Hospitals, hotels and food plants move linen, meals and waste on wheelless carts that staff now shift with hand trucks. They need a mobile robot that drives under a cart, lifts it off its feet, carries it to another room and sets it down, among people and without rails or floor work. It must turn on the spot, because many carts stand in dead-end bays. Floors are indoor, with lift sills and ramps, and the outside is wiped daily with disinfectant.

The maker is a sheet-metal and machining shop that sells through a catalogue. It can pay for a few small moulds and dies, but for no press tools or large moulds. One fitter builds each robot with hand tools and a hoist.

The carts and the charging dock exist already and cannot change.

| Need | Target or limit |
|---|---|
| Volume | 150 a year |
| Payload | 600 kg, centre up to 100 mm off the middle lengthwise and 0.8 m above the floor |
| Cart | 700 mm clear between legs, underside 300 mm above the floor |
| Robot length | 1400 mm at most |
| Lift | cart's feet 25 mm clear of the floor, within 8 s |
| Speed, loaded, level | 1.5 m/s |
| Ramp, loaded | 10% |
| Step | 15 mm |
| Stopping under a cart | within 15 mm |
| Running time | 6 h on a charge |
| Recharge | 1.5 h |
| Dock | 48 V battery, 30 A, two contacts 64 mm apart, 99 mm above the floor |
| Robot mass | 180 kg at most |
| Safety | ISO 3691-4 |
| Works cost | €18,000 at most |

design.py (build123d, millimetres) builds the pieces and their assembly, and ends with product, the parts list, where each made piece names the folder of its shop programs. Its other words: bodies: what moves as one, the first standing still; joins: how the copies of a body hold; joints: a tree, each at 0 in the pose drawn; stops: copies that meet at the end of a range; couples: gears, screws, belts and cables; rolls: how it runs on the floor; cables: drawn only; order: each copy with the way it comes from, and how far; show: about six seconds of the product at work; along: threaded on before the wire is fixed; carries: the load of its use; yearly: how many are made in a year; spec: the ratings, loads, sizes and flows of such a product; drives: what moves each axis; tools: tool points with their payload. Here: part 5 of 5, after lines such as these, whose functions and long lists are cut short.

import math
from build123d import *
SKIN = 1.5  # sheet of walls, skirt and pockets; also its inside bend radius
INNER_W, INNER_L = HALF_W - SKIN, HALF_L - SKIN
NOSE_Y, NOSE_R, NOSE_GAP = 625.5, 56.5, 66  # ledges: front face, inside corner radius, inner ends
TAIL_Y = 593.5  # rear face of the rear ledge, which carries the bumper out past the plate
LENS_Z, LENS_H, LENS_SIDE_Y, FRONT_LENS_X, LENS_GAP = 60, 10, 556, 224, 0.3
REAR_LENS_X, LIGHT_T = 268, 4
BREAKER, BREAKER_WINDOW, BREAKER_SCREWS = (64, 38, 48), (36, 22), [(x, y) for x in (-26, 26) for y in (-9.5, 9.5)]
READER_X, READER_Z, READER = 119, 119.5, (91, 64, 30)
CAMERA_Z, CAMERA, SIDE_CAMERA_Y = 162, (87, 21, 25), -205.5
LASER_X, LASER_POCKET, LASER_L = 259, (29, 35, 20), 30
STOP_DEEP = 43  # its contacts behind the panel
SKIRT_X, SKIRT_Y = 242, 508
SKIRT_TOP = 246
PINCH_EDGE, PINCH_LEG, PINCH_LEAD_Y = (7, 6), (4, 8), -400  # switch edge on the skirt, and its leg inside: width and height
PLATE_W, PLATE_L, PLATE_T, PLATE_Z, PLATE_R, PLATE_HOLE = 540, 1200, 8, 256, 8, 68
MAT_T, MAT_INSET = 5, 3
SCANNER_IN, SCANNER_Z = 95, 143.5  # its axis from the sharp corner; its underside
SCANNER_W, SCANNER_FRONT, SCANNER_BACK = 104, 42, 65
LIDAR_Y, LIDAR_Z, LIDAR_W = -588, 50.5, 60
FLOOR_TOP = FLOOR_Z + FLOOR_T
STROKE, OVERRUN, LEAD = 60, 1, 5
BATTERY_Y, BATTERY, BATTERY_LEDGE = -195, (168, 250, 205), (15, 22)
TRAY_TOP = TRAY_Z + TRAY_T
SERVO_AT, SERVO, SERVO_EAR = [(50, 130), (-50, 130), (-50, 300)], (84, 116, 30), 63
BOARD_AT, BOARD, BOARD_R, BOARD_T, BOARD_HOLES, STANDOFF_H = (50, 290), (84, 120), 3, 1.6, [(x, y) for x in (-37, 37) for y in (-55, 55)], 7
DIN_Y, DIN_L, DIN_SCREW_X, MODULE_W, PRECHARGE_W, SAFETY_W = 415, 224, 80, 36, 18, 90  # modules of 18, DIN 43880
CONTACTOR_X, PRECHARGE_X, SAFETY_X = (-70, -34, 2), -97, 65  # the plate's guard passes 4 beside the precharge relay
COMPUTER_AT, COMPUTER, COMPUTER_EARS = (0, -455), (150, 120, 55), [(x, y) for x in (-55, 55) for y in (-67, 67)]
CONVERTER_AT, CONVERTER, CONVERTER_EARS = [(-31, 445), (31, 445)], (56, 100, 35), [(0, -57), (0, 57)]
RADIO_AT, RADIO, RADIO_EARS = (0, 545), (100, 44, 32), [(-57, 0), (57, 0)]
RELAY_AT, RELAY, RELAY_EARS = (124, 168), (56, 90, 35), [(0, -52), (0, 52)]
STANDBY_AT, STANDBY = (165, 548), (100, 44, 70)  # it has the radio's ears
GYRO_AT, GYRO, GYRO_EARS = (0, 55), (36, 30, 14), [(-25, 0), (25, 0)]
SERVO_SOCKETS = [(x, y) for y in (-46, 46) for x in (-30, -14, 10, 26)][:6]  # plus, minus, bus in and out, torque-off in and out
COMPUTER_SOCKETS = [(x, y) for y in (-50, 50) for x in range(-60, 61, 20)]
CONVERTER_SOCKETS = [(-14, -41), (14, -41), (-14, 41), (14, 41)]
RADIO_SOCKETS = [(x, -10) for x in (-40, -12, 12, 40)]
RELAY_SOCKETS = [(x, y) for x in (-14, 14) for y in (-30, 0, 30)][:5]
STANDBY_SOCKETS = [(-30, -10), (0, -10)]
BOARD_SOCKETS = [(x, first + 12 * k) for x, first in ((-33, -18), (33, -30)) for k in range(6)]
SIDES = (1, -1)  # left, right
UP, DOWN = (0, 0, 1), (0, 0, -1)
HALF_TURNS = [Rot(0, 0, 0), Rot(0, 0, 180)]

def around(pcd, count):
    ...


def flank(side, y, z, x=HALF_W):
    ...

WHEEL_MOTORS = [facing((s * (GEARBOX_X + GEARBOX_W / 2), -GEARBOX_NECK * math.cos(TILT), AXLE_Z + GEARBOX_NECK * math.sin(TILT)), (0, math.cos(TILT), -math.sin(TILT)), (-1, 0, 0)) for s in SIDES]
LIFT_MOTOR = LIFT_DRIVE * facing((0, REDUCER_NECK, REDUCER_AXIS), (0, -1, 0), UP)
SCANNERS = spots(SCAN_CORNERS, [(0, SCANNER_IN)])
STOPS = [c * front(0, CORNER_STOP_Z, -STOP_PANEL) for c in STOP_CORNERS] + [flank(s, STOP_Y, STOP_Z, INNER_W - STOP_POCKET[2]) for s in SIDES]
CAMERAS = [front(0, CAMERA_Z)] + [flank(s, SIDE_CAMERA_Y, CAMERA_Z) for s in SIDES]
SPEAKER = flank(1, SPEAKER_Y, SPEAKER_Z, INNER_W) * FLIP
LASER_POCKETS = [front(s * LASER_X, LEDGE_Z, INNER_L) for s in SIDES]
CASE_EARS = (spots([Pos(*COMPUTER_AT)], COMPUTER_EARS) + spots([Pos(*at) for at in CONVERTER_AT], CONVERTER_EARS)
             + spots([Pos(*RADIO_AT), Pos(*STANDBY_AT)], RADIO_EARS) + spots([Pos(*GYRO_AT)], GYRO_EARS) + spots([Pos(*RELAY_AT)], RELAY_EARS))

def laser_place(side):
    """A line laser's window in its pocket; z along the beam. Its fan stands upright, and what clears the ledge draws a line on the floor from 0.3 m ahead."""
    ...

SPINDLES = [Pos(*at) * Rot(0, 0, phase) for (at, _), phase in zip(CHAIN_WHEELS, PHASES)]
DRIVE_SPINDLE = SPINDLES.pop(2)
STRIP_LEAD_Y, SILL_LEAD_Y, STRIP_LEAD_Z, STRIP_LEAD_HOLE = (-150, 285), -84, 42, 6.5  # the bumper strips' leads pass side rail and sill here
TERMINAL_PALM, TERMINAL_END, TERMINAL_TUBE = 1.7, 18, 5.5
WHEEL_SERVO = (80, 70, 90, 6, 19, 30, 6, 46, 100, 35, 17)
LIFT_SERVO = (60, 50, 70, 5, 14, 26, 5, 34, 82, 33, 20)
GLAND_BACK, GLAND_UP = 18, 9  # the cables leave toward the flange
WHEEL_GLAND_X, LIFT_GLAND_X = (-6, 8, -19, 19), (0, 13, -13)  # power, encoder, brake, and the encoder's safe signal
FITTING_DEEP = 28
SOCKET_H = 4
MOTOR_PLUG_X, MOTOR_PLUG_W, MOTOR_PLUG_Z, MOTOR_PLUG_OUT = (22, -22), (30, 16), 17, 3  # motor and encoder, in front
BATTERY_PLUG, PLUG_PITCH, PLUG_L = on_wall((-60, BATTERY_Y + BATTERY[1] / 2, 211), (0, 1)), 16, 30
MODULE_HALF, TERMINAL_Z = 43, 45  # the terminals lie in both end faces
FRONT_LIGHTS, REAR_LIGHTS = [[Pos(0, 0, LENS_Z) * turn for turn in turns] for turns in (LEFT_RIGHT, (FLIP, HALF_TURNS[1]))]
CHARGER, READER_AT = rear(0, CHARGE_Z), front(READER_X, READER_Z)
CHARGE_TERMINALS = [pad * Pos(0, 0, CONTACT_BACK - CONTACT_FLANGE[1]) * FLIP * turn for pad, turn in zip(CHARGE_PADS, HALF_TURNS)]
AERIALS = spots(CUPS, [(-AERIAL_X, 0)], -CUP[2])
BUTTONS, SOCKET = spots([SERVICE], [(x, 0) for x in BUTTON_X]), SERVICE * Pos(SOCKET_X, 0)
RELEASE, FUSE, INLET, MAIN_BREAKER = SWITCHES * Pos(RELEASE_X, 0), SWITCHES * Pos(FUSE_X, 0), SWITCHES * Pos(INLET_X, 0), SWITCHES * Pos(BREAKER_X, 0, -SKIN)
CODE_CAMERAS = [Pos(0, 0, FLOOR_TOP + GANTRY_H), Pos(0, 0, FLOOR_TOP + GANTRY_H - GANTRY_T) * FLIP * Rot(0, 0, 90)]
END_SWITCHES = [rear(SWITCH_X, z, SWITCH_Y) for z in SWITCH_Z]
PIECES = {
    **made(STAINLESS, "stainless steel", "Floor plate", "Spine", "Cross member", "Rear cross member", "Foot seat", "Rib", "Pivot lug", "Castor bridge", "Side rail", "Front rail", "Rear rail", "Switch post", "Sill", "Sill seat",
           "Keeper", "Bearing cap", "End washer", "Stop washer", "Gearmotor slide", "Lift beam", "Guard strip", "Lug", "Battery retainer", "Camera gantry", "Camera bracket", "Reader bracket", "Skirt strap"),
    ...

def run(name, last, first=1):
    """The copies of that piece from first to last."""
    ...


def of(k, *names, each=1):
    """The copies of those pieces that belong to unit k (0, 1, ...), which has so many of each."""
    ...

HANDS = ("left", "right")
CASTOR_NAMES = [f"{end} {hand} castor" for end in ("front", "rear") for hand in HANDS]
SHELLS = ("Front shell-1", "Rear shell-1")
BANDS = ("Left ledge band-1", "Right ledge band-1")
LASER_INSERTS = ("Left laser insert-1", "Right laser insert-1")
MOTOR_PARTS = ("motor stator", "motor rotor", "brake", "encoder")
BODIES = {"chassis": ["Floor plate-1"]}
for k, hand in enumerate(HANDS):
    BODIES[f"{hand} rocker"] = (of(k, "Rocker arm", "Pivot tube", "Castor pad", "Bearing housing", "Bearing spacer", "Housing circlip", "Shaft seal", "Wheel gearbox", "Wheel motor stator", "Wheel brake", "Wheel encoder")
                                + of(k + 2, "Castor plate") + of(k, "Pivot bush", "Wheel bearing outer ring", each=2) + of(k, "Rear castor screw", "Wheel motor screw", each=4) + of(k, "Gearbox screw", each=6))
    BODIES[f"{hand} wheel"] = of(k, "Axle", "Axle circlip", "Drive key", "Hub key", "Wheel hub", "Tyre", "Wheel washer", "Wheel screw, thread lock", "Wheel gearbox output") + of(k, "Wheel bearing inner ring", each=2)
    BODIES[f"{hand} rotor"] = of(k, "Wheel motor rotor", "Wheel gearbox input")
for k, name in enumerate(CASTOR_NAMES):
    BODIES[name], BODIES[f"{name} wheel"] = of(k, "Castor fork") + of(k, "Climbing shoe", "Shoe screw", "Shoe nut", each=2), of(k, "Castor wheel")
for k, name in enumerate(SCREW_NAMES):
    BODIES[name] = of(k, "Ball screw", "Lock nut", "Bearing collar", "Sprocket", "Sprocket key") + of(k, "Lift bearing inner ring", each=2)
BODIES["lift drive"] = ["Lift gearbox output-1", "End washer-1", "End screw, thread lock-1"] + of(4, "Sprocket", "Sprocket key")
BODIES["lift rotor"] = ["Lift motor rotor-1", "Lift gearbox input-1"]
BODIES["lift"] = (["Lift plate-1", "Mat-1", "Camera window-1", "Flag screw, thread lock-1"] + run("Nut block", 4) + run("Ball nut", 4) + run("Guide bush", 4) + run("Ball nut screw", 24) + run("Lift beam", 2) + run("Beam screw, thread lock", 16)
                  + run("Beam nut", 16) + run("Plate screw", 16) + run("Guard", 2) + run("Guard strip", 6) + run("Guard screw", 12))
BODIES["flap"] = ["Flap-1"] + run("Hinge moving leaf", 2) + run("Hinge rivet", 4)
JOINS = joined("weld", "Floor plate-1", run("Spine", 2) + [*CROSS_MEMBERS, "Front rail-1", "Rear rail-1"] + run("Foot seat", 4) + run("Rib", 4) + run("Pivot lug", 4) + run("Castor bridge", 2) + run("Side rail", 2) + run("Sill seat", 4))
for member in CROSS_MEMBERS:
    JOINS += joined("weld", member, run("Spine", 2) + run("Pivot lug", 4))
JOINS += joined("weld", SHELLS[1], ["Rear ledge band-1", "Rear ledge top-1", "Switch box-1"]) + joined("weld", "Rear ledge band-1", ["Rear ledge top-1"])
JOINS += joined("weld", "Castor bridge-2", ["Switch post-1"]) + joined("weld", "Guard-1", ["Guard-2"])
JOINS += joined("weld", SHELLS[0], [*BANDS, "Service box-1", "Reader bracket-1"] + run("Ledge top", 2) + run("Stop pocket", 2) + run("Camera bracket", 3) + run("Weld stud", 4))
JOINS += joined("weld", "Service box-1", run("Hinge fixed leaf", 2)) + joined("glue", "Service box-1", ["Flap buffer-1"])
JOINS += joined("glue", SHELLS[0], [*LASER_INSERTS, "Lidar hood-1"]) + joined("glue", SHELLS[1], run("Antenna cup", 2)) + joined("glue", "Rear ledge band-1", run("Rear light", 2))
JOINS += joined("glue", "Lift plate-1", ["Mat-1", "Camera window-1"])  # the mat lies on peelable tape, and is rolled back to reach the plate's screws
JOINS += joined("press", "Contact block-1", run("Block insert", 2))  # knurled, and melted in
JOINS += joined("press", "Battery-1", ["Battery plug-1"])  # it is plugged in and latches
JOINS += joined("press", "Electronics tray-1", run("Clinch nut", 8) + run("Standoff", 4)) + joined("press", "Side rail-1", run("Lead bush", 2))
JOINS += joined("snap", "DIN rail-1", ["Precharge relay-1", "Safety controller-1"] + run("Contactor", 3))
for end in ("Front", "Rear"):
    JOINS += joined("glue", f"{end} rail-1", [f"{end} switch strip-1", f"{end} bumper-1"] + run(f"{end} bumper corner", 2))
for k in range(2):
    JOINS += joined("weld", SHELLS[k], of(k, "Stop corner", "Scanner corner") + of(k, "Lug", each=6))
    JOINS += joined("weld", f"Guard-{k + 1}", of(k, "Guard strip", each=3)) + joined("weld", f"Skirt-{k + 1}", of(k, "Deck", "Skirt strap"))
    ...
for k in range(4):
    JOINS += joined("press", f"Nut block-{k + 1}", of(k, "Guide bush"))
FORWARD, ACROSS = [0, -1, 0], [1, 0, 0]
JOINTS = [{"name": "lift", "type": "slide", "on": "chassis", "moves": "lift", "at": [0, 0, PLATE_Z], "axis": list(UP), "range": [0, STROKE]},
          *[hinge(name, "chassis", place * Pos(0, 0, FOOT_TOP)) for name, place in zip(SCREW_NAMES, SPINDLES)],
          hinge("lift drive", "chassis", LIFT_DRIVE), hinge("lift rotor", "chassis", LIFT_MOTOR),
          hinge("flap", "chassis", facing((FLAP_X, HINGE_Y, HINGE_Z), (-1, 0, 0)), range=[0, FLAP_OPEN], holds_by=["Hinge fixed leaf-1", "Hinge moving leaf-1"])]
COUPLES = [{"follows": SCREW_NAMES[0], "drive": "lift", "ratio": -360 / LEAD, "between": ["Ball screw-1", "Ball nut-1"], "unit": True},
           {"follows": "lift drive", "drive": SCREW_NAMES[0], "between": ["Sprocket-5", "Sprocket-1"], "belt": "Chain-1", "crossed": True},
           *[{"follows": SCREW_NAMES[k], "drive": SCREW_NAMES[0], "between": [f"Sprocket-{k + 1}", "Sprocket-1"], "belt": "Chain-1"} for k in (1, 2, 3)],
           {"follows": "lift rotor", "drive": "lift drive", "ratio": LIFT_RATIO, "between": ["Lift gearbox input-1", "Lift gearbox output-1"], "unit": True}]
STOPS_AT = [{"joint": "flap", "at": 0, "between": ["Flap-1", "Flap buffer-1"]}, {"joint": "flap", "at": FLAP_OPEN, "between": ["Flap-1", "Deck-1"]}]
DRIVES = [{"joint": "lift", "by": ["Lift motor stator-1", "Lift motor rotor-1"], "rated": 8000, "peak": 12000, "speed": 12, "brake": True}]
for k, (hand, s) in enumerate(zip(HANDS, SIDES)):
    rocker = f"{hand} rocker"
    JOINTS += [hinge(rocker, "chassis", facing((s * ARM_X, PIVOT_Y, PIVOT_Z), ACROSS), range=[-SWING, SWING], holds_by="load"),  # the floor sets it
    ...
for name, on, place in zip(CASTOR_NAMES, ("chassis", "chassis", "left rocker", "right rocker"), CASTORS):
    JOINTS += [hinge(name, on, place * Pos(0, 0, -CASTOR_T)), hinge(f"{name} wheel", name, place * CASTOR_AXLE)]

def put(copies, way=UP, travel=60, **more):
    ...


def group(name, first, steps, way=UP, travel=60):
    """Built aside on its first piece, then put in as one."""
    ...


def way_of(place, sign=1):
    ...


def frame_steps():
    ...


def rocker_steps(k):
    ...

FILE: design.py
def wheel_steps(k):
    """The wheel goes in through the hatch, as it does when it is changed."""
    out = (SIDES[k], 0, 0)
    wheel = group(f"{HANDS[k]} wheel", of(k, "Wheel hub"), [put(of(k, "Tyre"), in_place="poured")], out, 90)  # the tyre is cast round the hub
    sill = group(f"{HANDS[k]} sill", of(k, "Sill"), [put(of(k + 2, "Lead bush"), (-SIDES[k], 0, 0), 20), put(of(k, "Sill switch strip"), out, 20), put(of(k, "Sill bumper"), out, 20)], out)
    return [*wheel, put(of(k, "Wheel washer"), out), put(of(k, "Wheel screw, thread lock"), out), *sill,
            put(of(k, "Hatch"), out), put(of(k, "Hatch screw, thread lock", each=4) + of(k, "Sill screw, thread lock", each=2), out)]


def column_steps(k):
    lower, upper = [[f"Lift bearing {ring} ring-{2 * k + n}" for ring in ("outer", "inner")] for n in (1, 2)]
    block = group(f"nut block {k + 1}", of(k, "Nut block"), [put(of(k, "Guide bush"), DOWN), *[put("Flag screw, thread lock-1", FORWARD, 20)] * (k == 3)], DOWN, 130)
    spindle = group(f"spindle {k + 1}", of(k, "Ball screw", "Ball nut"), [
        *block, put(of(k, "Ball nut screw", each=6), UP, 90), put(of(k, "Sprocket key"), Plane(SPINDLES[k]).x_dir, 20), put(of(k, "Sprocket"), DOWN, 80), put(of(k, "Bearing collar"), DOWN)], UP, 170)
    return group(f"column {k + 1}", of(k, "Lift foot"), [
        put(lower), put(upper), put(of(k, "Bearing cap")), put(of(k, "Cap screw", each=4)), put(of(k, "Guide post"), UP, 90), put(of(k, "Stop sleeve"), UP, 140),
        *spindle, put(of(k, "Lock nut"), DOWN, 70), put(of(k, "Stop washer")), put(of(k, "Stop screw, thread lock"))], UP, 230) + [put(of(k, "Foot screw", each=4) + of(k, "Post screw"), DOWN, 25)]


def beam_steps(k):
    return group(f"beam {k + 1}", of(k, "Lift beam"), [put(of(k, "Beam nut", each=8), DOWN, 20)], UP, 80) + [put(of(k, "Beam screw, thread lock", each=8), UP, 80)]


def retainer_steps(k):
    return group(f"retainer {k + 1}", of(k, "Battery retainer"), [put(of(k, "Foam strip"), DOWN, 30)], UP, 220) + [put(of(k, "Retainer screw, thread lock", each=2), UP, 220)]


def battery_steps():
    """It is lowered in and pushed under the front retainer, so a change takes only the rear one off."""
    return [{"put": ["Battery-1"], "path": [[0, BATTERY_LEDGE[0] + 1, 0], [0, 0, 230]]}, *retainer_steps(0), put("Battery plug-1", (0, 1, 0), 20)]


def lift_drive_steps():
    """The gearbox is lowered ahead of the rear cross member and pushed back under its arch; the motor follows from behind."""
    gearbox, _ = group("lift gearbox", "Gearmotor slide-1", [
        put(["Lift gearbox-1", "Lift gearbox output-1", "Lift gearbox input-1"]), put(run("Lift gearbox screw", 4), DOWN),
        put("Sprocket key-5", Plane(DRIVE_SPINDLE).x_dir, 20), put("Sprocket-5"), put("End washer-1"), put("End screw, thread lock-1")])
    steps = [gearbox, {"put": ["@lift gearbox"], "path": [[0, -15, 0], [0, 0, 140]]}, {"put": of(0, *[f"Lift {part}" for part in MOTOR_PARTS]), "path": [[0, 32, 0], [0, 0, 140]]},
             {"put": run("Lift motor screw", 4), "path": [[0, 150, 0], [0, 0, 140]]}, put(run("Guide pillar", 4), UP, 130), put(run("Pillar screw", 6, 3), DOWN, 25)]
    for k, s in enumerate(SIDES):
        steps += [{"put": of(k, "Chain guide"), "path": [[25 * s, 0, 0], [0, 0, 140]]}, put(of(k, "Guide screw, thread lock", each=2))]
    return steps + [put("Chain-1", in_place="opened"), put("Draw washer-1", FORWARD, 30), put("Draw screw-1", FORWARD, 40), put(run("Slide washer", 4), DOWN, 25), put(run("Slide screw", 4), DOWN, 25)]


def electrics_steps():
    gantry = group("gantry", "Camera gantry-1", [put("Code camera-1"), put(run("Code camera screw", 2)), put("Code camera-2", DOWN), put(run("Code camera screw", 4, 3), DOWN)], UP, 130)
    tray = group("tray", "Electronics tray-1", [
        put(run("Clinch nut", 8) + run("Standoff", 4), DOWN), put("Tray grommet-1", ACROSS, 20), put("Tray grommet-2", (-1, 0, 0), 20), put(run("Servo drive", 3) + ["DIN rail-1", "Interface board-1"]), put(run("Tray unit screw", 8) + run("Board screw", 4)),
        *[put(module, UP, 20) for module in ["Precharge relay-1", *run("Contactor", 3), "Safety controller-1"]]], UP, 110)
    lidar = group("lidar", "Lidar riser-1", [put(["Lidar base-1", "Lidar window-1"]), put(run("Lidar screw", 4), DOWN)])
    return [put(["Computer-1", "24 V converter-1", "12 V converter-1", "Radio-1", "Inertial unit-1", "Brake relay-1", "Standby battery-1"], UP, 130), put(run("Case screw, thread lock", len(CASE_EARS)), UP, 130),
            *gantry, put(run("Gantry screw, thread lock", 2), UP, 130),
            put(run("Tray pillar", 4), UP, 130), put(run("Pillar screw", 10, 7), DOWN, 25), *tray, put(run("Tray screw, thread lock", 4)),
            put(run("Cable duct", 2)), *[put(of(k, "Duct screw, thread lock", each=2), (s, 0, 0), 40) for k, s in enumerate(SIDES)],
            put(run("Scanner pillar", 2), UP, 130), put(run("Pillar screw", 2), DOWN, 25), *lidar, put(run("Riser washer", 2)), put(run("Riser screw", 2))]


def stop_steps(k):
    out, inward = way_of(STOPS[k]), way_of(STOPS[k], -1)
    return [put(of(k, "Emergency stop body", "Emergency stop button"), out), put(of(k, "Emergency stop nut"), inward, 20), put(of(k, "Emergency stop contacts"), inward, 20)]


def front_shell_steps():
    back = (0, 1, 0)
    steps = [put(run("Ledge top", 2), DOWN, 40), put(list(BANDS), DOWN, 40), put(["Stop corner-1", "Scanner corner-1"], UP, 70), put(run("Lug", 6)), put(["Camera bracket-1", "Reader bracket-1"], back),
             *group("service box", "Service box-1", [put(of(k, "Hinge fixed leaf", "Hinge moving leaf"), FORWARD) for k in range(2)], back)]
    for k, s in enumerate(SIDES):
        steps += [put(of(k, "Stop pocket") + of(k + 1, "Camera bracket"), (-s, 0, 0))]
    steps += [put(run("Weld stud", 4), (-1, 0, 0)), put("Speaker-1", (-1, 0, 0)), put(run("Speaker nut", 4), (-1, 0, 0)),
              put(["Power button-1", "Reset button-1", "Service socket-1", "Flap buffer-1", "Tag reader-1"], FORWARD), put(run("Button nut", 2) + ["Socket nut-1"], back),
              put("Flap-1", FORWARD), put(run("Hinge rivet", 4), FORWARD), put(run("Sensor screw, thread lock", 8, 7), back), put("Lidar hood-1", back), *stop_steps(0), *stop_steps(2), *stop_steps(3)]
    for k, place in enumerate(CAMERAS):
        steps += [put(of(k, "Depth camera", "Depth camera window"), way_of(place)), put(of(k, "Sensor screw, thread lock", each=2), way_of(place, -1))]
    for k, s in enumerate(SIDES):
        steps += group(f"{HANDS[k]} laser", LASER_INSERTS[k], [put(of(k, "Line laser"), way_of(LASER_POCKETS[k] * laser_place(s), -1))], back)
        steps += [put(of(k, "Front light"), DOWN), put(of(k, "Front lens"), (s, -1, 0), 20)]
    return group("front shell", SHELLS[0], steps, UP, 230) + [put(of(k, "Shell screw, thread lock", each=2), way) for k, way in enumerate(((1, 0, 0), (-1, 0, 0), FORWARD))]


def rear_shell_steps():
    back = (0, 1, 0)
    steps = [put("Rear ledge top-1", DOWN, 40), put("Rear ledge band-1", DOWN, 40), put(["Stop corner-2", "Scanner corner-2"], UP, 70), put(run("Lug", 12, 7)), put("Switch box-1", FORWARD), *stop_steps(1),
             put(["Converter fuse-1", "Brake release-1", "Charging socket-1"], back), put(run("Button nut", 4, 3) + ["Socket nut-2"], FORWARD), put("Main breaker-1", FORWARD), put(run("Breaker screw", 4), back),
             *group("contacts", "Contact block-1", [put(run("Block insert", 2) + run("Charge contact", 2), back), put(run("Contact sleeve", 2), FORWARD), put(run("Ring terminal", 2), FORWARD), put(run("Contact screw", 2), FORWARD)], FORWARD),
             put(run("Block screw", 2), back)]
    for k, s in enumerate(SIDES):
        steps += group(f"{HANDS[k]} antenna", of(k, "Antenna cup"), [put(of(k, "Antenna"), (s, 0, 0)), put(of(k, "Antenna nut"), (-s, 0, 0))], (-s, 0, 0))
        steps += [put(of(k, "Rear light"), DOWN), put(of(k, "Rear lens"), (s, 1, 0), 20)]
    return group("rear shell", SHELLS[1], steps, UP, 230) + [put(of(k + 3, "Shell screw, thread lock", each=2), way) for k, way in enumerate(((1, 0, 0), (-1, 0, 0), back))]


def closing_steps():
    steps = [put("Front switch strip-1", FORWARD, 600), put("Rear switch strip-1", (0, 1, 0), 550), put("Front bumper-1", FORWARD), put("Rear bumper-1", (0, 1, 0))]
    for k, s in enumerate(SIDES):
        out = (s, 0, 0)
        steps += [put(of(k, "Front side bumper", "Rear side bumper"), out), put(of(k, "Front bumper corner"), (s, -1, 0)), put(of(k, "Rear bumper corner"), (s, 1, 0))]
        steps += group(f"deck {k + 1}", of(k, "Deck"), [put(of(k, "Skirt")), put(of(k, "Skirt strap"), (-s, 0, 0), 20), put(of(k, "Pinch strip"), UP, 20)], UP, 110) + [put(of(k, "Deck screw", each=6))]
    for k, s in enumerate(SIDES):
        side = Plane(SCANNERS[k]).x_dir
        steps += [put(of(k, "Skirt screw", each=2), (s, 0, 0))]
        steps += group(f"scanner {k + 1}", of(k, "Scanner cradle"), [
            put(of(k + 4, "Clinch nut", each=2), DOWN, 20), put(of(k, "Scanner base", "Safety scanner", "Scanner window")),
            put(of(2 * k, "Scanner screw, thread lock", each=2), side), put(of(2 * k + 1, "Scanner screw, thread lock", each=2), -side)], -Plane(SCANNERS[k]).y_dir, 210)
        steps += [put(of(k, name, each=2), UP, 80) for name in ("Jack screw, thread lock", "Cradle screw, thread lock")]
    guard = group("guard", "Guard-1", [put("Guard-2", (0, 1, 0)), put(run("Guard strip", 6))], DOWN)
    return steps + group("plate", "Lift plate-1", [*guard, put(run("Guard screw", 12)), put("Camera window-1", DOWN, 90)], UP, 90) + [put(run("Plate screw", 16)), put("Mat-1")]


ORDER = [*frame_steps(), *rocker_steps(0), *rocker_steps(1), *[step for k in range(4) for step in column_steps(k)], *retainer_steps(1), *lift_drive_steps(),
         *electrics_steps(), *beam_steps(0), *beam_steps(1), *front_shell_steps(), *rear_shell_steps(), *wheel_steps(0), *wheel_steps(1),
         *battery_steps(), *closing_steps()]

# ================================================================ cables
BEND, BEND_STEP = 3.3, math.radians(31)  # radius of a cable's bends, in diameters; a point of its way at each such step
BACK = (0, 1, 0)


def port(place, x=0, y=0, z=0, way=UP):
    """A terminal in that place: where it lies, and the way its cable leaves."""
    at = (place * Pos(x, y, z)).position
    return at, (place * Pos(x, y, z) * Pos(*way)).position - at


def sockets(at, z, points):
    return [port(Pos(*at), x, y, z) for x, y in points]


def terminal(module_x, face, x, row=0):
    """On the front (-1) or rear (1) of a module on the rail."""
    return port(Pos(module_x, DIN_Y, TRAY_TOP + TERMINAL_Z), x, face * MODULE_HALF, 6 - 11 * row, (0, face, 0))


def cable(d, colour, start, route, end, rider=None):
    """route lists the corners: "y-40" goes along y to -40, a bare letter to the end's coordinate, "s20" and "e20" so far out of the start and the end.
    rider is the body that carries the end, if it moves."""
    corners = [start[0]]
    for leg in route.split():
        if leg[0] in "se":
            at, way = start if leg[0] == "s" else end
            corners.append(at + way * float(leg[1:]))
        else:
            goal = {move[0]: move[1:] for move in leg.split(",")}
            corners.append(Vector(*[float(goal[axis] or last) if axis in goal else now for axis, now, last in zip("xyz", corners[-1], end[0])]))
    corners.append(end[0])
    ways = [(b - a).normalized() for a, b in zip(corners, corners[1:])]
    through = [start]
    for at, a, b in zip(corners[1:], ways, ways[1:]):
        turn = math.radians(a.get_angle(b))
        if turn > 0.002:
            inward, steps = (b - a * a.dot(b)).normalized(), math.ceil(turn / BEND_STEP)
            centre = at + (inward - a * math.tan(turn / 2)) * BEND * d
            for angle in (turn * k / steps for k in range(steps + 1)):
                through.append((centre + (a * math.sin(angle) - inward * math.cos(angle)) * BEND * d, a * math.cos(angle) + inward * math.sin(angle)))
    through.append((end[0], -end[1]))
    bodies = ["chassis"] * (len(through) - 1) + [rider or "chassis"]
    return {"d": d, "finish": f"{colour} rubber", "through": [[body, [round(v, 2) for v in at], [round(v, 3) for v in way]] for body, (at, way) in zip(bodies, through)]}


K1, K2, K3 = CONTACTOR_X
LEFT_DRIVE, RIGHT_DRIVE, LIFT_SERVO_DRIVE = [sockets(at, TRAY_TOP + SERVO[2] + SOCKET_H, SERVO_SOCKETS) + [port(Pos(*at), x, -SERVO[1] / 2 - MOTOR_PLUG_OUT, TRAY_TOP + MOTOR_PLUG_Z, FORWARD) for x in MOTOR_PLUG_X] for at in SERVO_AT]
LEFT_GLANDS, RIGHT_GLANDS = [[port(place, x, WHEEL_SERVO[0] / 2 + GLAND_UP, -GLAND_BACK) for x in WHEEL_GLAND_X] for place in WHEEL_MOTORS]
LIFT_GLANDS = [port(LIFT_MOTOR, x, LIFT_SERVO[0] / 2 + GLAND_UP, -GLAND_BACK) for x in LIFT_GLAND_X]
PC = sockets(COMPUTER_AT, FLOOR_TOP + COMPUTER[2] + SOCKET_H, COMPUTER_SOCKETS)
V24, V12 = [sockets(at, FLOOR_TOP + CONVERTER[2] + SOCKET_H, CONVERTER_SOCKETS) for at in CONVERTER_AT]
WIFI = sockets(RADIO_AT, FLOOR_TOP + RADIO[2] + SOCKET_H, RADIO_SOCKETS)
BRAKES = sockets(RELAY_AT, FLOOR_TOP + RELAY[2] + SOCKET_H, RELAY_SOCKETS)
RESERVE = sockets(STANDBY_AT, FLOOR_TOP + STANDBY[2] + SOCKET_H, STANDBY_SOCKETS)
IO = sockets(BOARD_AT, TRAY_TOP + STANDOFF_H + BOARD_T, BOARD_SOCKETS)
SAFE_FRONT, SAFE_REAR = [[terminal(SAFETY_X, face, x, row) for row in range(3) for x in range(-36, 37, 18)] for face in (-1, 1)]
LINE, LOAD = [[port(MAIN_BREAKER, way * x, y, -BREAKER[2], DOWN) for x, y in ((24, 9.5), (24, -9.5), (10, 0))] for way in (-1, 1)]  # plus, minus, and both for a thin pair
FUSE_PORTS, RELEASE_PORTS = [[port(place, x, y, -FITTING_DEEP, DOWN) for x, y in around(9, 3)] for place in (FUSE, RELEASE)]
STOP_PORTS = [port(place, 5, 0, -STOP_DEEP, DOWN) for place in STOPS]
SCANNER_PORTS = [port(place, 0, SCANNER_BACK, SCANNER_Z + 16, BACK) for place in SCANNERS]
STRIP_PORTS = [port(flank(s, y, STRIP_LEAD_Z, INNER_W), way=DOWN) for s, y in [(1, y) for y in STRIP_LEAD_Y] + [(s, SILL_LEAD_Y) for s in SIDES]]
PINCH_PORTS = [port(turn, SKIN + PINCH_LEG[0] / 2 - SKIRT_X, PINCH_LEAD_Y, SKIRT_TOP - PINCH_LEG[1], DOWN) for turn in HALF_TURNS]
LIGHT_PORTS = [port(place, x + 2, SKIN + LIGHT_T - nose, 0, BACK) for places, x, nose in ((FRONT_LIGHTS, FRONT_LENS_X, NOSE_Y), (REAR_LIGHTS, REAR_LENS_X, TAIL_Y)) for place in places]
LASER_PORTS = [port(place * laser_place(s), 0, 0, -LASER_L, DOWN) for place, s in zip(LASER_POCKETS, SIDES)]
CAMERA_PORTS = [port(place, 0, 0, -CAMERA[2], DOWN) for place in CAMERAS]
CHARGE_PORTS = [port(place, TERMINAL_END, 0, TERMINAL_TUBE / 2, (1, 0, 0)) for place in CHARGE_TERMINALS]
PANEL_PORTS = [port(place, 0, 0, -FITTING_DEEP, DOWN) for place in [*BUTTONS, SOCKET, INLET]]
PLUG_PORTS = [port(BATTERY_PLUG, s * PLUG_PITCH / 2, 0, PLUG_L) for s in SIDES]
BMS_PORTS = [port(Pos(0, BATTERY_Y), x, -BATTERY[1] / 2, 211, FORWARD) for x in (-30, 0)]  # on-off input, CAN
END_PORTS = [port(place, 0, 0, -30, DOWN) for place in END_SWITCHES]
AERIAL_PORTS = [port(place, 0, 3 * s, -7.5, (0, s, 0)) for place, s in zip(AERIALS, SIDES)]

# 48 V, 63 A (120 A for seconds): battery with BMS and fuse, plug, main breaker in the rear wall, contactor K1 in the plus and K2 in the minus lead, three servo drives.
#   K2 closes first, and the precharge relay fills the drives through 10 ohm (5 A, 0.3 s) before K1 follows. Each drive feeds its motor (26 A, 36 A peak at a wheel; 6 A at the lift)
#   and reads its encoder. K3 joins the charge contacts at the dock only (30 A). The charging socket lies on the battery's side of the breaker, and wakes a flat battery (10 A).
#   The two converters hang behind the breaker on a fuse of 6.3 A. One pole of the power button wakes the battery's BMS.
# 24 V, 8 A: converter, safety controller, interface board, standby battery, and through the CAN lead the drives' logic, which so stays alive in every stop.
#   The safety controller reads four stop buttons, two scanners, four bumper strips, two pinch strips, the reset button, the contactors' mirror contacts, and both wheel encoders,
#   whose speed selects the scanners' fields. Its own two channels go to the drives' torque-off inputs, and two more to the brake relay (three brakes, 0.5 A each).
#   A scanner or bumper has the motors brake to rest, and only then cuts torque and sets the brakes; a stop button does the same, and then opens K1 and K2 too. A pinch strip stops the lift at once.
#   The brake release opens both channels of the stop loop, and feeds the two wheels' brakes from the standby battery, for pushing. The lift's brake stays set: the plate sinks only under its drive.
#   The board switches four lights, feeds the line lasers with 5 V, and reads the two end switches and the power button's other pole.
# 12 V, 10 A: converter, computer, radio. The computer feeds and reads lidar, cameras, tag reader, inertial unit and speaker, and speaks CAN to battery, board, drives and safety controller.
# Plugs that fit each other's sockets on the board have one pin-out; the 5 V lasers, the inlet and each CAN lead have a plug of their own kind.
# Every cable but the single cores of the 48 V rail carries all leads of its device.
# Past lift and chain the cables lie in the ducts and the tray; elsewhere they are tied to frame and walls. The ties and the small plugs at their ends are left out
CABLES = [
    cable(8, "red", PLUG_PORTS[0], "y52 x,z239 y478 z", LINE[0]),  # battery plus to the breaker, 16 mm2
    cable(8, "black", PLUG_PORTS[1], "y43 x,z231 y468 z", LINE[1]),  # battery minus to the breaker
    cable(6.5, "red", LOAD[0], "y482 x,z", terminal(K1, 1, 0)),  # breaker to K1, 10 mm2
    cable(6.5, "black", LOAD[1], "y482 x,z", terminal(K2, 1, 10, 1)),  # breaker to K2
    cable(5, "red", terminal(K1, -1, 10), "y323 y303,z214 y268 x y", LEFT_DRIVE[0]),  # K1 to the left drive, 6 mm2
    cable(5, "red", terminal(K1, -1, 0), "y103 x,y", RIGHT_DRIVE[0]),  # K1 to the right drive
    cable(5, "red", terminal(K1, -1, -10), "y285 y276,z212 y", LIFT_SERVO_DRIVE[0]),  # K1 to the lift drive
    cable(5, "black", terminal(K2, -1, 10), "y263 x y", LEFT_DRIVE[1]),  # K2 to the left drive
    cable(5, "black", terminal(K2, -1, 0), "y294 x,y249 y", RIGHT_DRIVE[1]),  # K2 to the right drive
    cable(5, "black", terminal(K2, -1, -10), "y370 x,y", LIFT_SERVO_DRIVE[1]),  # K2 to the lift drive
    cable(3, "red", terminal(K1, 1, -10, 1), "y472 x", terminal(PRECHARGE_X, 1, -5, 1)),  # plus to the precharge relay, 1 mm2
    cable(3, "red", terminal(PRECHARGE_X, -1, -5, 2), "y360 x", terminal(K1, -1, -10, 2)),  # its resistor to the drives' side of K1
    cable(5, "red", terminal(K1, 1, 10), "s18 x", terminal(K3, 1, -10)),  # plus on to K3, 6 mm2
    cable(5, "red", terminal(K3, 1, 0, 2), "y484 z221 x100 z158 y z", CHARGE_PORTS[1]),  # K3 to the plus contact
    cable(5, "black", terminal(K2, 1, -10, 2), "y476 z100 y532 x-80 y,z", CHARGE_PORTS[0]),  # minus on to the minus contact
    cable(6, "orange", PANEL_PORTS[3], "y486 x", LINE[2]),  # charging socket to the battery's side of the breaker, 2 x 1 mm2
    cable(4, "orange", LOAD[2], "y492 x", FUSE_PORTS[0]),  # breaker to the fuse, 2 x 0.5 mm2
    cable(4, "orange", FUSE_PORTS[1], "y504 z110 x,y,z84", V24[2]),  # fuse to the 24 V converter
    cable(4, "orange", FUSE_PORTS[2], "y508 z89 x,y", V12[2]),  # fuse to the 12 V converter

    cable(10, "orange", LEFT_DRIVE[6], "y46 x,y14,z172", LEFT_GLANDS[0], "left rocker"),  # left motor, 4 x 2.5 mm2
    cable(6, "green", LEFT_DRIVE[7], "y48 x106,y0,z172", LEFT_GLANDS[1], "left rocker"),  # left encoder
    cable(4, "yellow", SAFE_FRONT[14], "y366 y350,z204 y39 x100,y23,z186 y10", LEFT_GLANDS[3], "left rocker"),  # its safe signal
    cable(4, "grey", BRAKES[3], "z x,y10,z172", LEFT_GLANDS[2], "left rocker"),  # left brake
    cable(10, "orange", RIGHT_DRIVE[6], "y48 x-110,y2,z172", RIGHT_GLANDS[0], "right rocker"),  # right motor
    cable(6, "green", RIGHT_DRIVE[7], "y48 x-124,y14,z172", RIGHT_GLANDS[1], "right rocker"),  # right encoder
    cable(4, "yellow", SAFE_FRONT[10], "y356 x-113,z200 y31 z172 x y10", RIGHT_GLANDS[3], "right rocker"),  # its safe signal
    cable(4, "grey", BRAKES[0], "z152 y33 x-41 z186 x-100 y10", RIGHT_GLANDS[2], "right rocker"),  # right brake
    cable(8, "orange", LIFT_SERVO_DRIVE[6], "y200 x-142 z x", LIFT_GLANDS[0]),  # lift motor, 4 x 1.5 mm2
    cable(6, "green", LIFT_SERVO_DRIVE[7], "y207 x-136 y205,z x", LIFT_GLANDS[1]),  # lift encoder
    cable(4, "grey", BRAKES[1], "z87 y141 x z", LIFT_GLANDS[2]),  # lift brake
    cable(5, "violet", IO[0], "z177 y,z209 x", LIFT_SERVO_DRIVE[3]),  # CAN and 24 V for the logic to the lift drive
    cable(5, "violet", LIFT_SERVO_DRIVE[2], "z210 y", RIGHT_DRIVE[2]),  # on to the right drive
    cable(5, "violet", RIGHT_DRIVE[3], "z212 x", LEFT_DRIVE[2]),  # on to the left drive
    cable(4, "violet", LEFT_DRIVE[3], "z208 y349 x,y364,z", SAFE_FRONT[2]),  # CAN on to the safety controller
    cable(4, "yellow", SAFE_FRONT[0], "y z246 x", LIFT_SERVO_DRIVE[5]),  # both channels of torque-off to the lift drive
    cable(4, "yellow", LIFT_SERVO_DRIVE[4], "z208 x-107 y x", RIGHT_DRIVE[4]),  # on to the right drive
    cable(4, "yellow", RIGHT_DRIVE[5], "z205 x,z208", LEFT_DRIVE[4]),  # on to the left drive

    cable(4, "blue", V24[1], "z87 y490 z x-1 x27,y479 x", SAFE_REAR[11]),  # 24 V to the safety controller
    cable(4, "blue", V24[0], "z124 y465 z x8 z227 y x,z192", IO[5]),  # 24 V to the board
    cable(4, "blue", V24[3], "z92 x67 z122 y x", RESERVE[0]),  # 24 V to the standby battery
    cable(4, "blue", RESERVE[1], "z122 y511 x,z", RELEASE_PORTS[2]),  # standby battery to the brake release
    cable(4, "blue", RELEASE_PORTS[0], "y490 z93 y x", BRAKES[2]),  # brake release to the brake relay
    cable(3, "yellow", RELEASE_PORTS[1], "y488 x,z", SAFE_REAR[12]),  # its contact in the stop loop
    cable(5, "yellow", SAFE_FRONT[13], "y188,z185 x121 x,y,z77", BRAKES[4]),  # 24 V and both channels to the brake relay
    cable(3, "yellow", SAFE_FRONT[5], "y360 x,z", terminal(K1, -1, 10, 2)),  # coil and mirror contact of K1
    cable(3, "yellow", SAFE_FRONT[6], "y357 x", terminal(K2, -1, 0, 1)),  # of K2
    cable(3, "yellow", SAFE_FRONT[11], "y360 x34,z183 x,z", terminal(K3, -1, 0, 2)),  # of K3

    cable(3, "yellow", SAFE_REAR[0], "y488 x", terminal(PRECHARGE_X, 1, 5)),  # coil of the precharge relay
    cable(4, "yellow", SAFE_FRONT[1], "y310 x-21,z204 x-108 y-394 x-170 e7", STOP_PORTS[0]),  # stop button, front right
    cable(4, "yellow", SAFE_REAR[4], "y472 x128 z170 e9", STOP_PORTS[1]),  # rear left
    cable(4, "yellow", SAFE_FRONT[3], "y370 x96,y291 y-374 z108 x213 y,z", STOP_PORTS[2]),  # left
    cable(4, "yellow", SAFE_FRONT[7], "y172 x-96 y45,z192 y-282 z118 x-202 x-220,y,z", STOP_PORTS[3]),  # right
    cable(5, "yellow", SAFE_FRONT[4], "y-375 z160 y-406 e45", SCANNER_PORTS[0]),  # front scanner
    cable(5, "yellow", SAFE_REAR[1], "y486 z152 y452 x-113 e7", SCANNER_PORTS[1]),  # rear scanner
    cable(3, "yellow", SAFE_FRONT[9], "y366 x109,y347 z165 y14 y-4,z175 y-31 x198 y-139 x219 z35 x294,y,z", STRIP_PORTS[0]),  # front bumper strip
    cable(3, "yellow", SAFE_REAR[14], "y474 x122 z162 y381 z100 y358 z36 x192 y x295,z", STRIP_PORTS[1]),  # rear bumper strip
    cable(3, "yellow", SAFE_FRONT[8], "y-29 z178 x199 y-136 x219 z40 x280 y,z", STRIP_PORTS[2]),  # left sill's strip
    cable(3, "yellow", SAFE_REAR[10], "y480 x19,z202 z229 x-76 y351 z200 x-109 y36 z177 y16 x-176 y-138 x-212 z x-277 y", STRIP_PORTS[3]),  # right sill's strip
    cable(3, "yellow", SAFE_FRONT[12], "y336 x16 z215 x-111 y z160 x", PINCH_PORTS[0]),  # front pinch strip
    cable(3, "yellow", SAFE_REAR[9], "y469 x124 z164 y x", PINCH_PORTS[1]),  # rear pinch strip
    cable(3, "yellow", SAFE_REAR[5], "y479 x52 z233 x-76 y348 z212 x-108 y-392 z107 y-513 x,z", PANEL_PORTS[1]),  # reset button

    cable(3, "grey", IO[2], "z220 x-111 y-387 x,y-457,z", PANEL_PORTS[0]),  # power button
    cable(3, "grey", port(BUTTONS[0], 0, -5, -FITTING_DEEP, DOWN), "y-517 x-92 y-382 z x", BMS_PORTS[0]),  # power button to the battery
    cable(3, "grey", IO[6], "z181 y201 x-104 z202 y-421 x z", END_PORTS[0]),  # lower end switch
    cable(3, "grey", IO[7], "z186 x-7 z225 x-111 y-419 x,z", END_PORTS[1]),  # upper end switch
    cable(3, "grey", IO[8], "z179 x96,z201 y-366 x92,y-372 y-396 z107 x253 e6", LASER_PORTS[0]),  # left line laser
    cable(3, "grey", IO[9], "z187 x24 z216 y86 x-108 y-397 z108 x-254 e8", LASER_PORTS[1]),  # right line laser
    cable(3, "white", IO[10], "z187 x105 z209 y-376 x83 z40 y-609 x z", LIGHT_PORTS[0]),  # front left light
    cable(3, "white", IO[3], "z201 x-96 y-385 z107 y-521 x,z", LIGHT_PORTS[1]),  # front right light
    cable(3, "white", IO[11], "z177 x112 y492 z36 y524 x z", LIGHT_PORTS[2]),  # rear left light
    cable(3, "white", IO[4], "z190 x-113 z168 y492 z40 y577 x z", LIGHT_PORTS[3]),  # rear right light

    cable(5, "blue", V12[1], "z152 x147 z224 x113 y-246 x92,y-381 y-400 z138 x,y,z101", PC[13]),  # 12 V to the computer
    cable(4, "blue", V12[3], "z88 x y", WIFI[2]),  # 12 V to the radio
    cable(4, "violet", PC[8], "z220 x-106 y x", IO[1]),  # CAN to the board
    cable(4, "violet", PC[10], "z", BMS_PORTS[1]),  # CAN to the battery
    cable(5, "green", PC[7], "z202 x-100 y34 z238 y484 x z92 y", WIFI[1]),  # Ethernet to the radio
    cable(3, "black", WIFI[3], "z81 x82 y578 x290 y340 z121 y x,z107", AERIAL_PORTS[0]),  # left antenna
    cable(3, "black", WIFI[0], "z95 x-83 y576 x-290 z115 y195 x,y", AERIAL_PORTS[1]),  # right antenna
    cable(5, "green", PC[0], "z158 x z", PANEL_PORTS[2]),  # service socket
    cable(5, "green", PC[2], "z110 y-540 x,z", port(Pos(0, LIDAR_Y), 0, LIDAR_W / 2, LIDAR_Z + 10, BACK)),  # lidar
    cable(4, "black", PC[3], "z", CAMERA_PORTS[0]),  # front depth camera
    cable(4, "black", PC[5], "z135 x92 z108 y-378 x258 y z", CAMERA_PORTS[1]),  # left depth camera
    cable(4, "black", PC[1], "z108 y-548 x-92 y-378 x-259 y z", CAMERA_PORTS[2]),  # right depth camera
    cable(4, "black", PC[4], "z y-536 x", port(READER_AT, 0, 0, -READER[2], DOWN)),  # tag reader
    cable(3, "black", PC[6], "z104 y-467 x92,z y", port(SPEAKER, 0, 0, 18)),  # speaker
    cable(4, "black", PC[9], "z191 y-377 x-92 y-34 z x", port(CODE_CAMERAS[0], 0, -14.5, 15, FORWARD)),  # load camera
    cable(4, "black", PC[11], "z191 y-373 x93 y-32 x z", port(CODE_CAMERAS[1], 14.5, 0, 15, (1, 0, 0))),  # floor camera
    cable(3, "black", PC[12], "z212 x89 y-370 x112 y34 z147 x y", port(Pos(*GYRO_AT), 0, 0, FLOOR_TOP + GYRO[2] + SOCKET_H)),  # inertial unit
]

PAYLOAD, LOAD_FACE = 600, PLATE_Z + PLATE_T + MAT_T

product = {
    "name": "Lift-top warehouse mobile robot (AMR) for 600 kg",
    "yearly": 150,
    "pieces": PIECES,
    "bodies": BODIES,
    "joins": JOINS,
    "joints": JOINTS,
    "stops": STOPS_AT,
    "couples": COUPLES,
    "drives": DRIVES,
    "tools": [{"on": "Mat-1", "at": [0, 0, LOAD_FACE], "payload_kg": PAYLOAD}],
    "carries": [{"on": ["Mat-1"], "newtons": round(9.81 * PAYLOAD)}],
    "rolls": {"along": FORWARD, "wheels": [[f"{hand} wheel", f"Tyre-{k + 1}"] for k, hand in enumerate(HANDS)] + [[f"{name} wheel", f"Castor wheel-{k + 1}"] for k, name in enumerate(CASTOR_NAMES)]},
    "cables": CABLES,
    "order": ORDER,
    "show": [{"move": {"roll": 500}, "seconds": 1.3}, {"move": {"lift": STROKE}, "seconds": 1.6}, {"move": {"roll": 1100}, "seconds": 1.4}, {"move": {"lift": 0}, "seconds": 1.6}, {"move": {"roll": 1500}, "seconds": 1}],
    "spec": {"size": [1240, 620, 269], "grams": 140000, "volts": 48, "run_hours": 6},
}
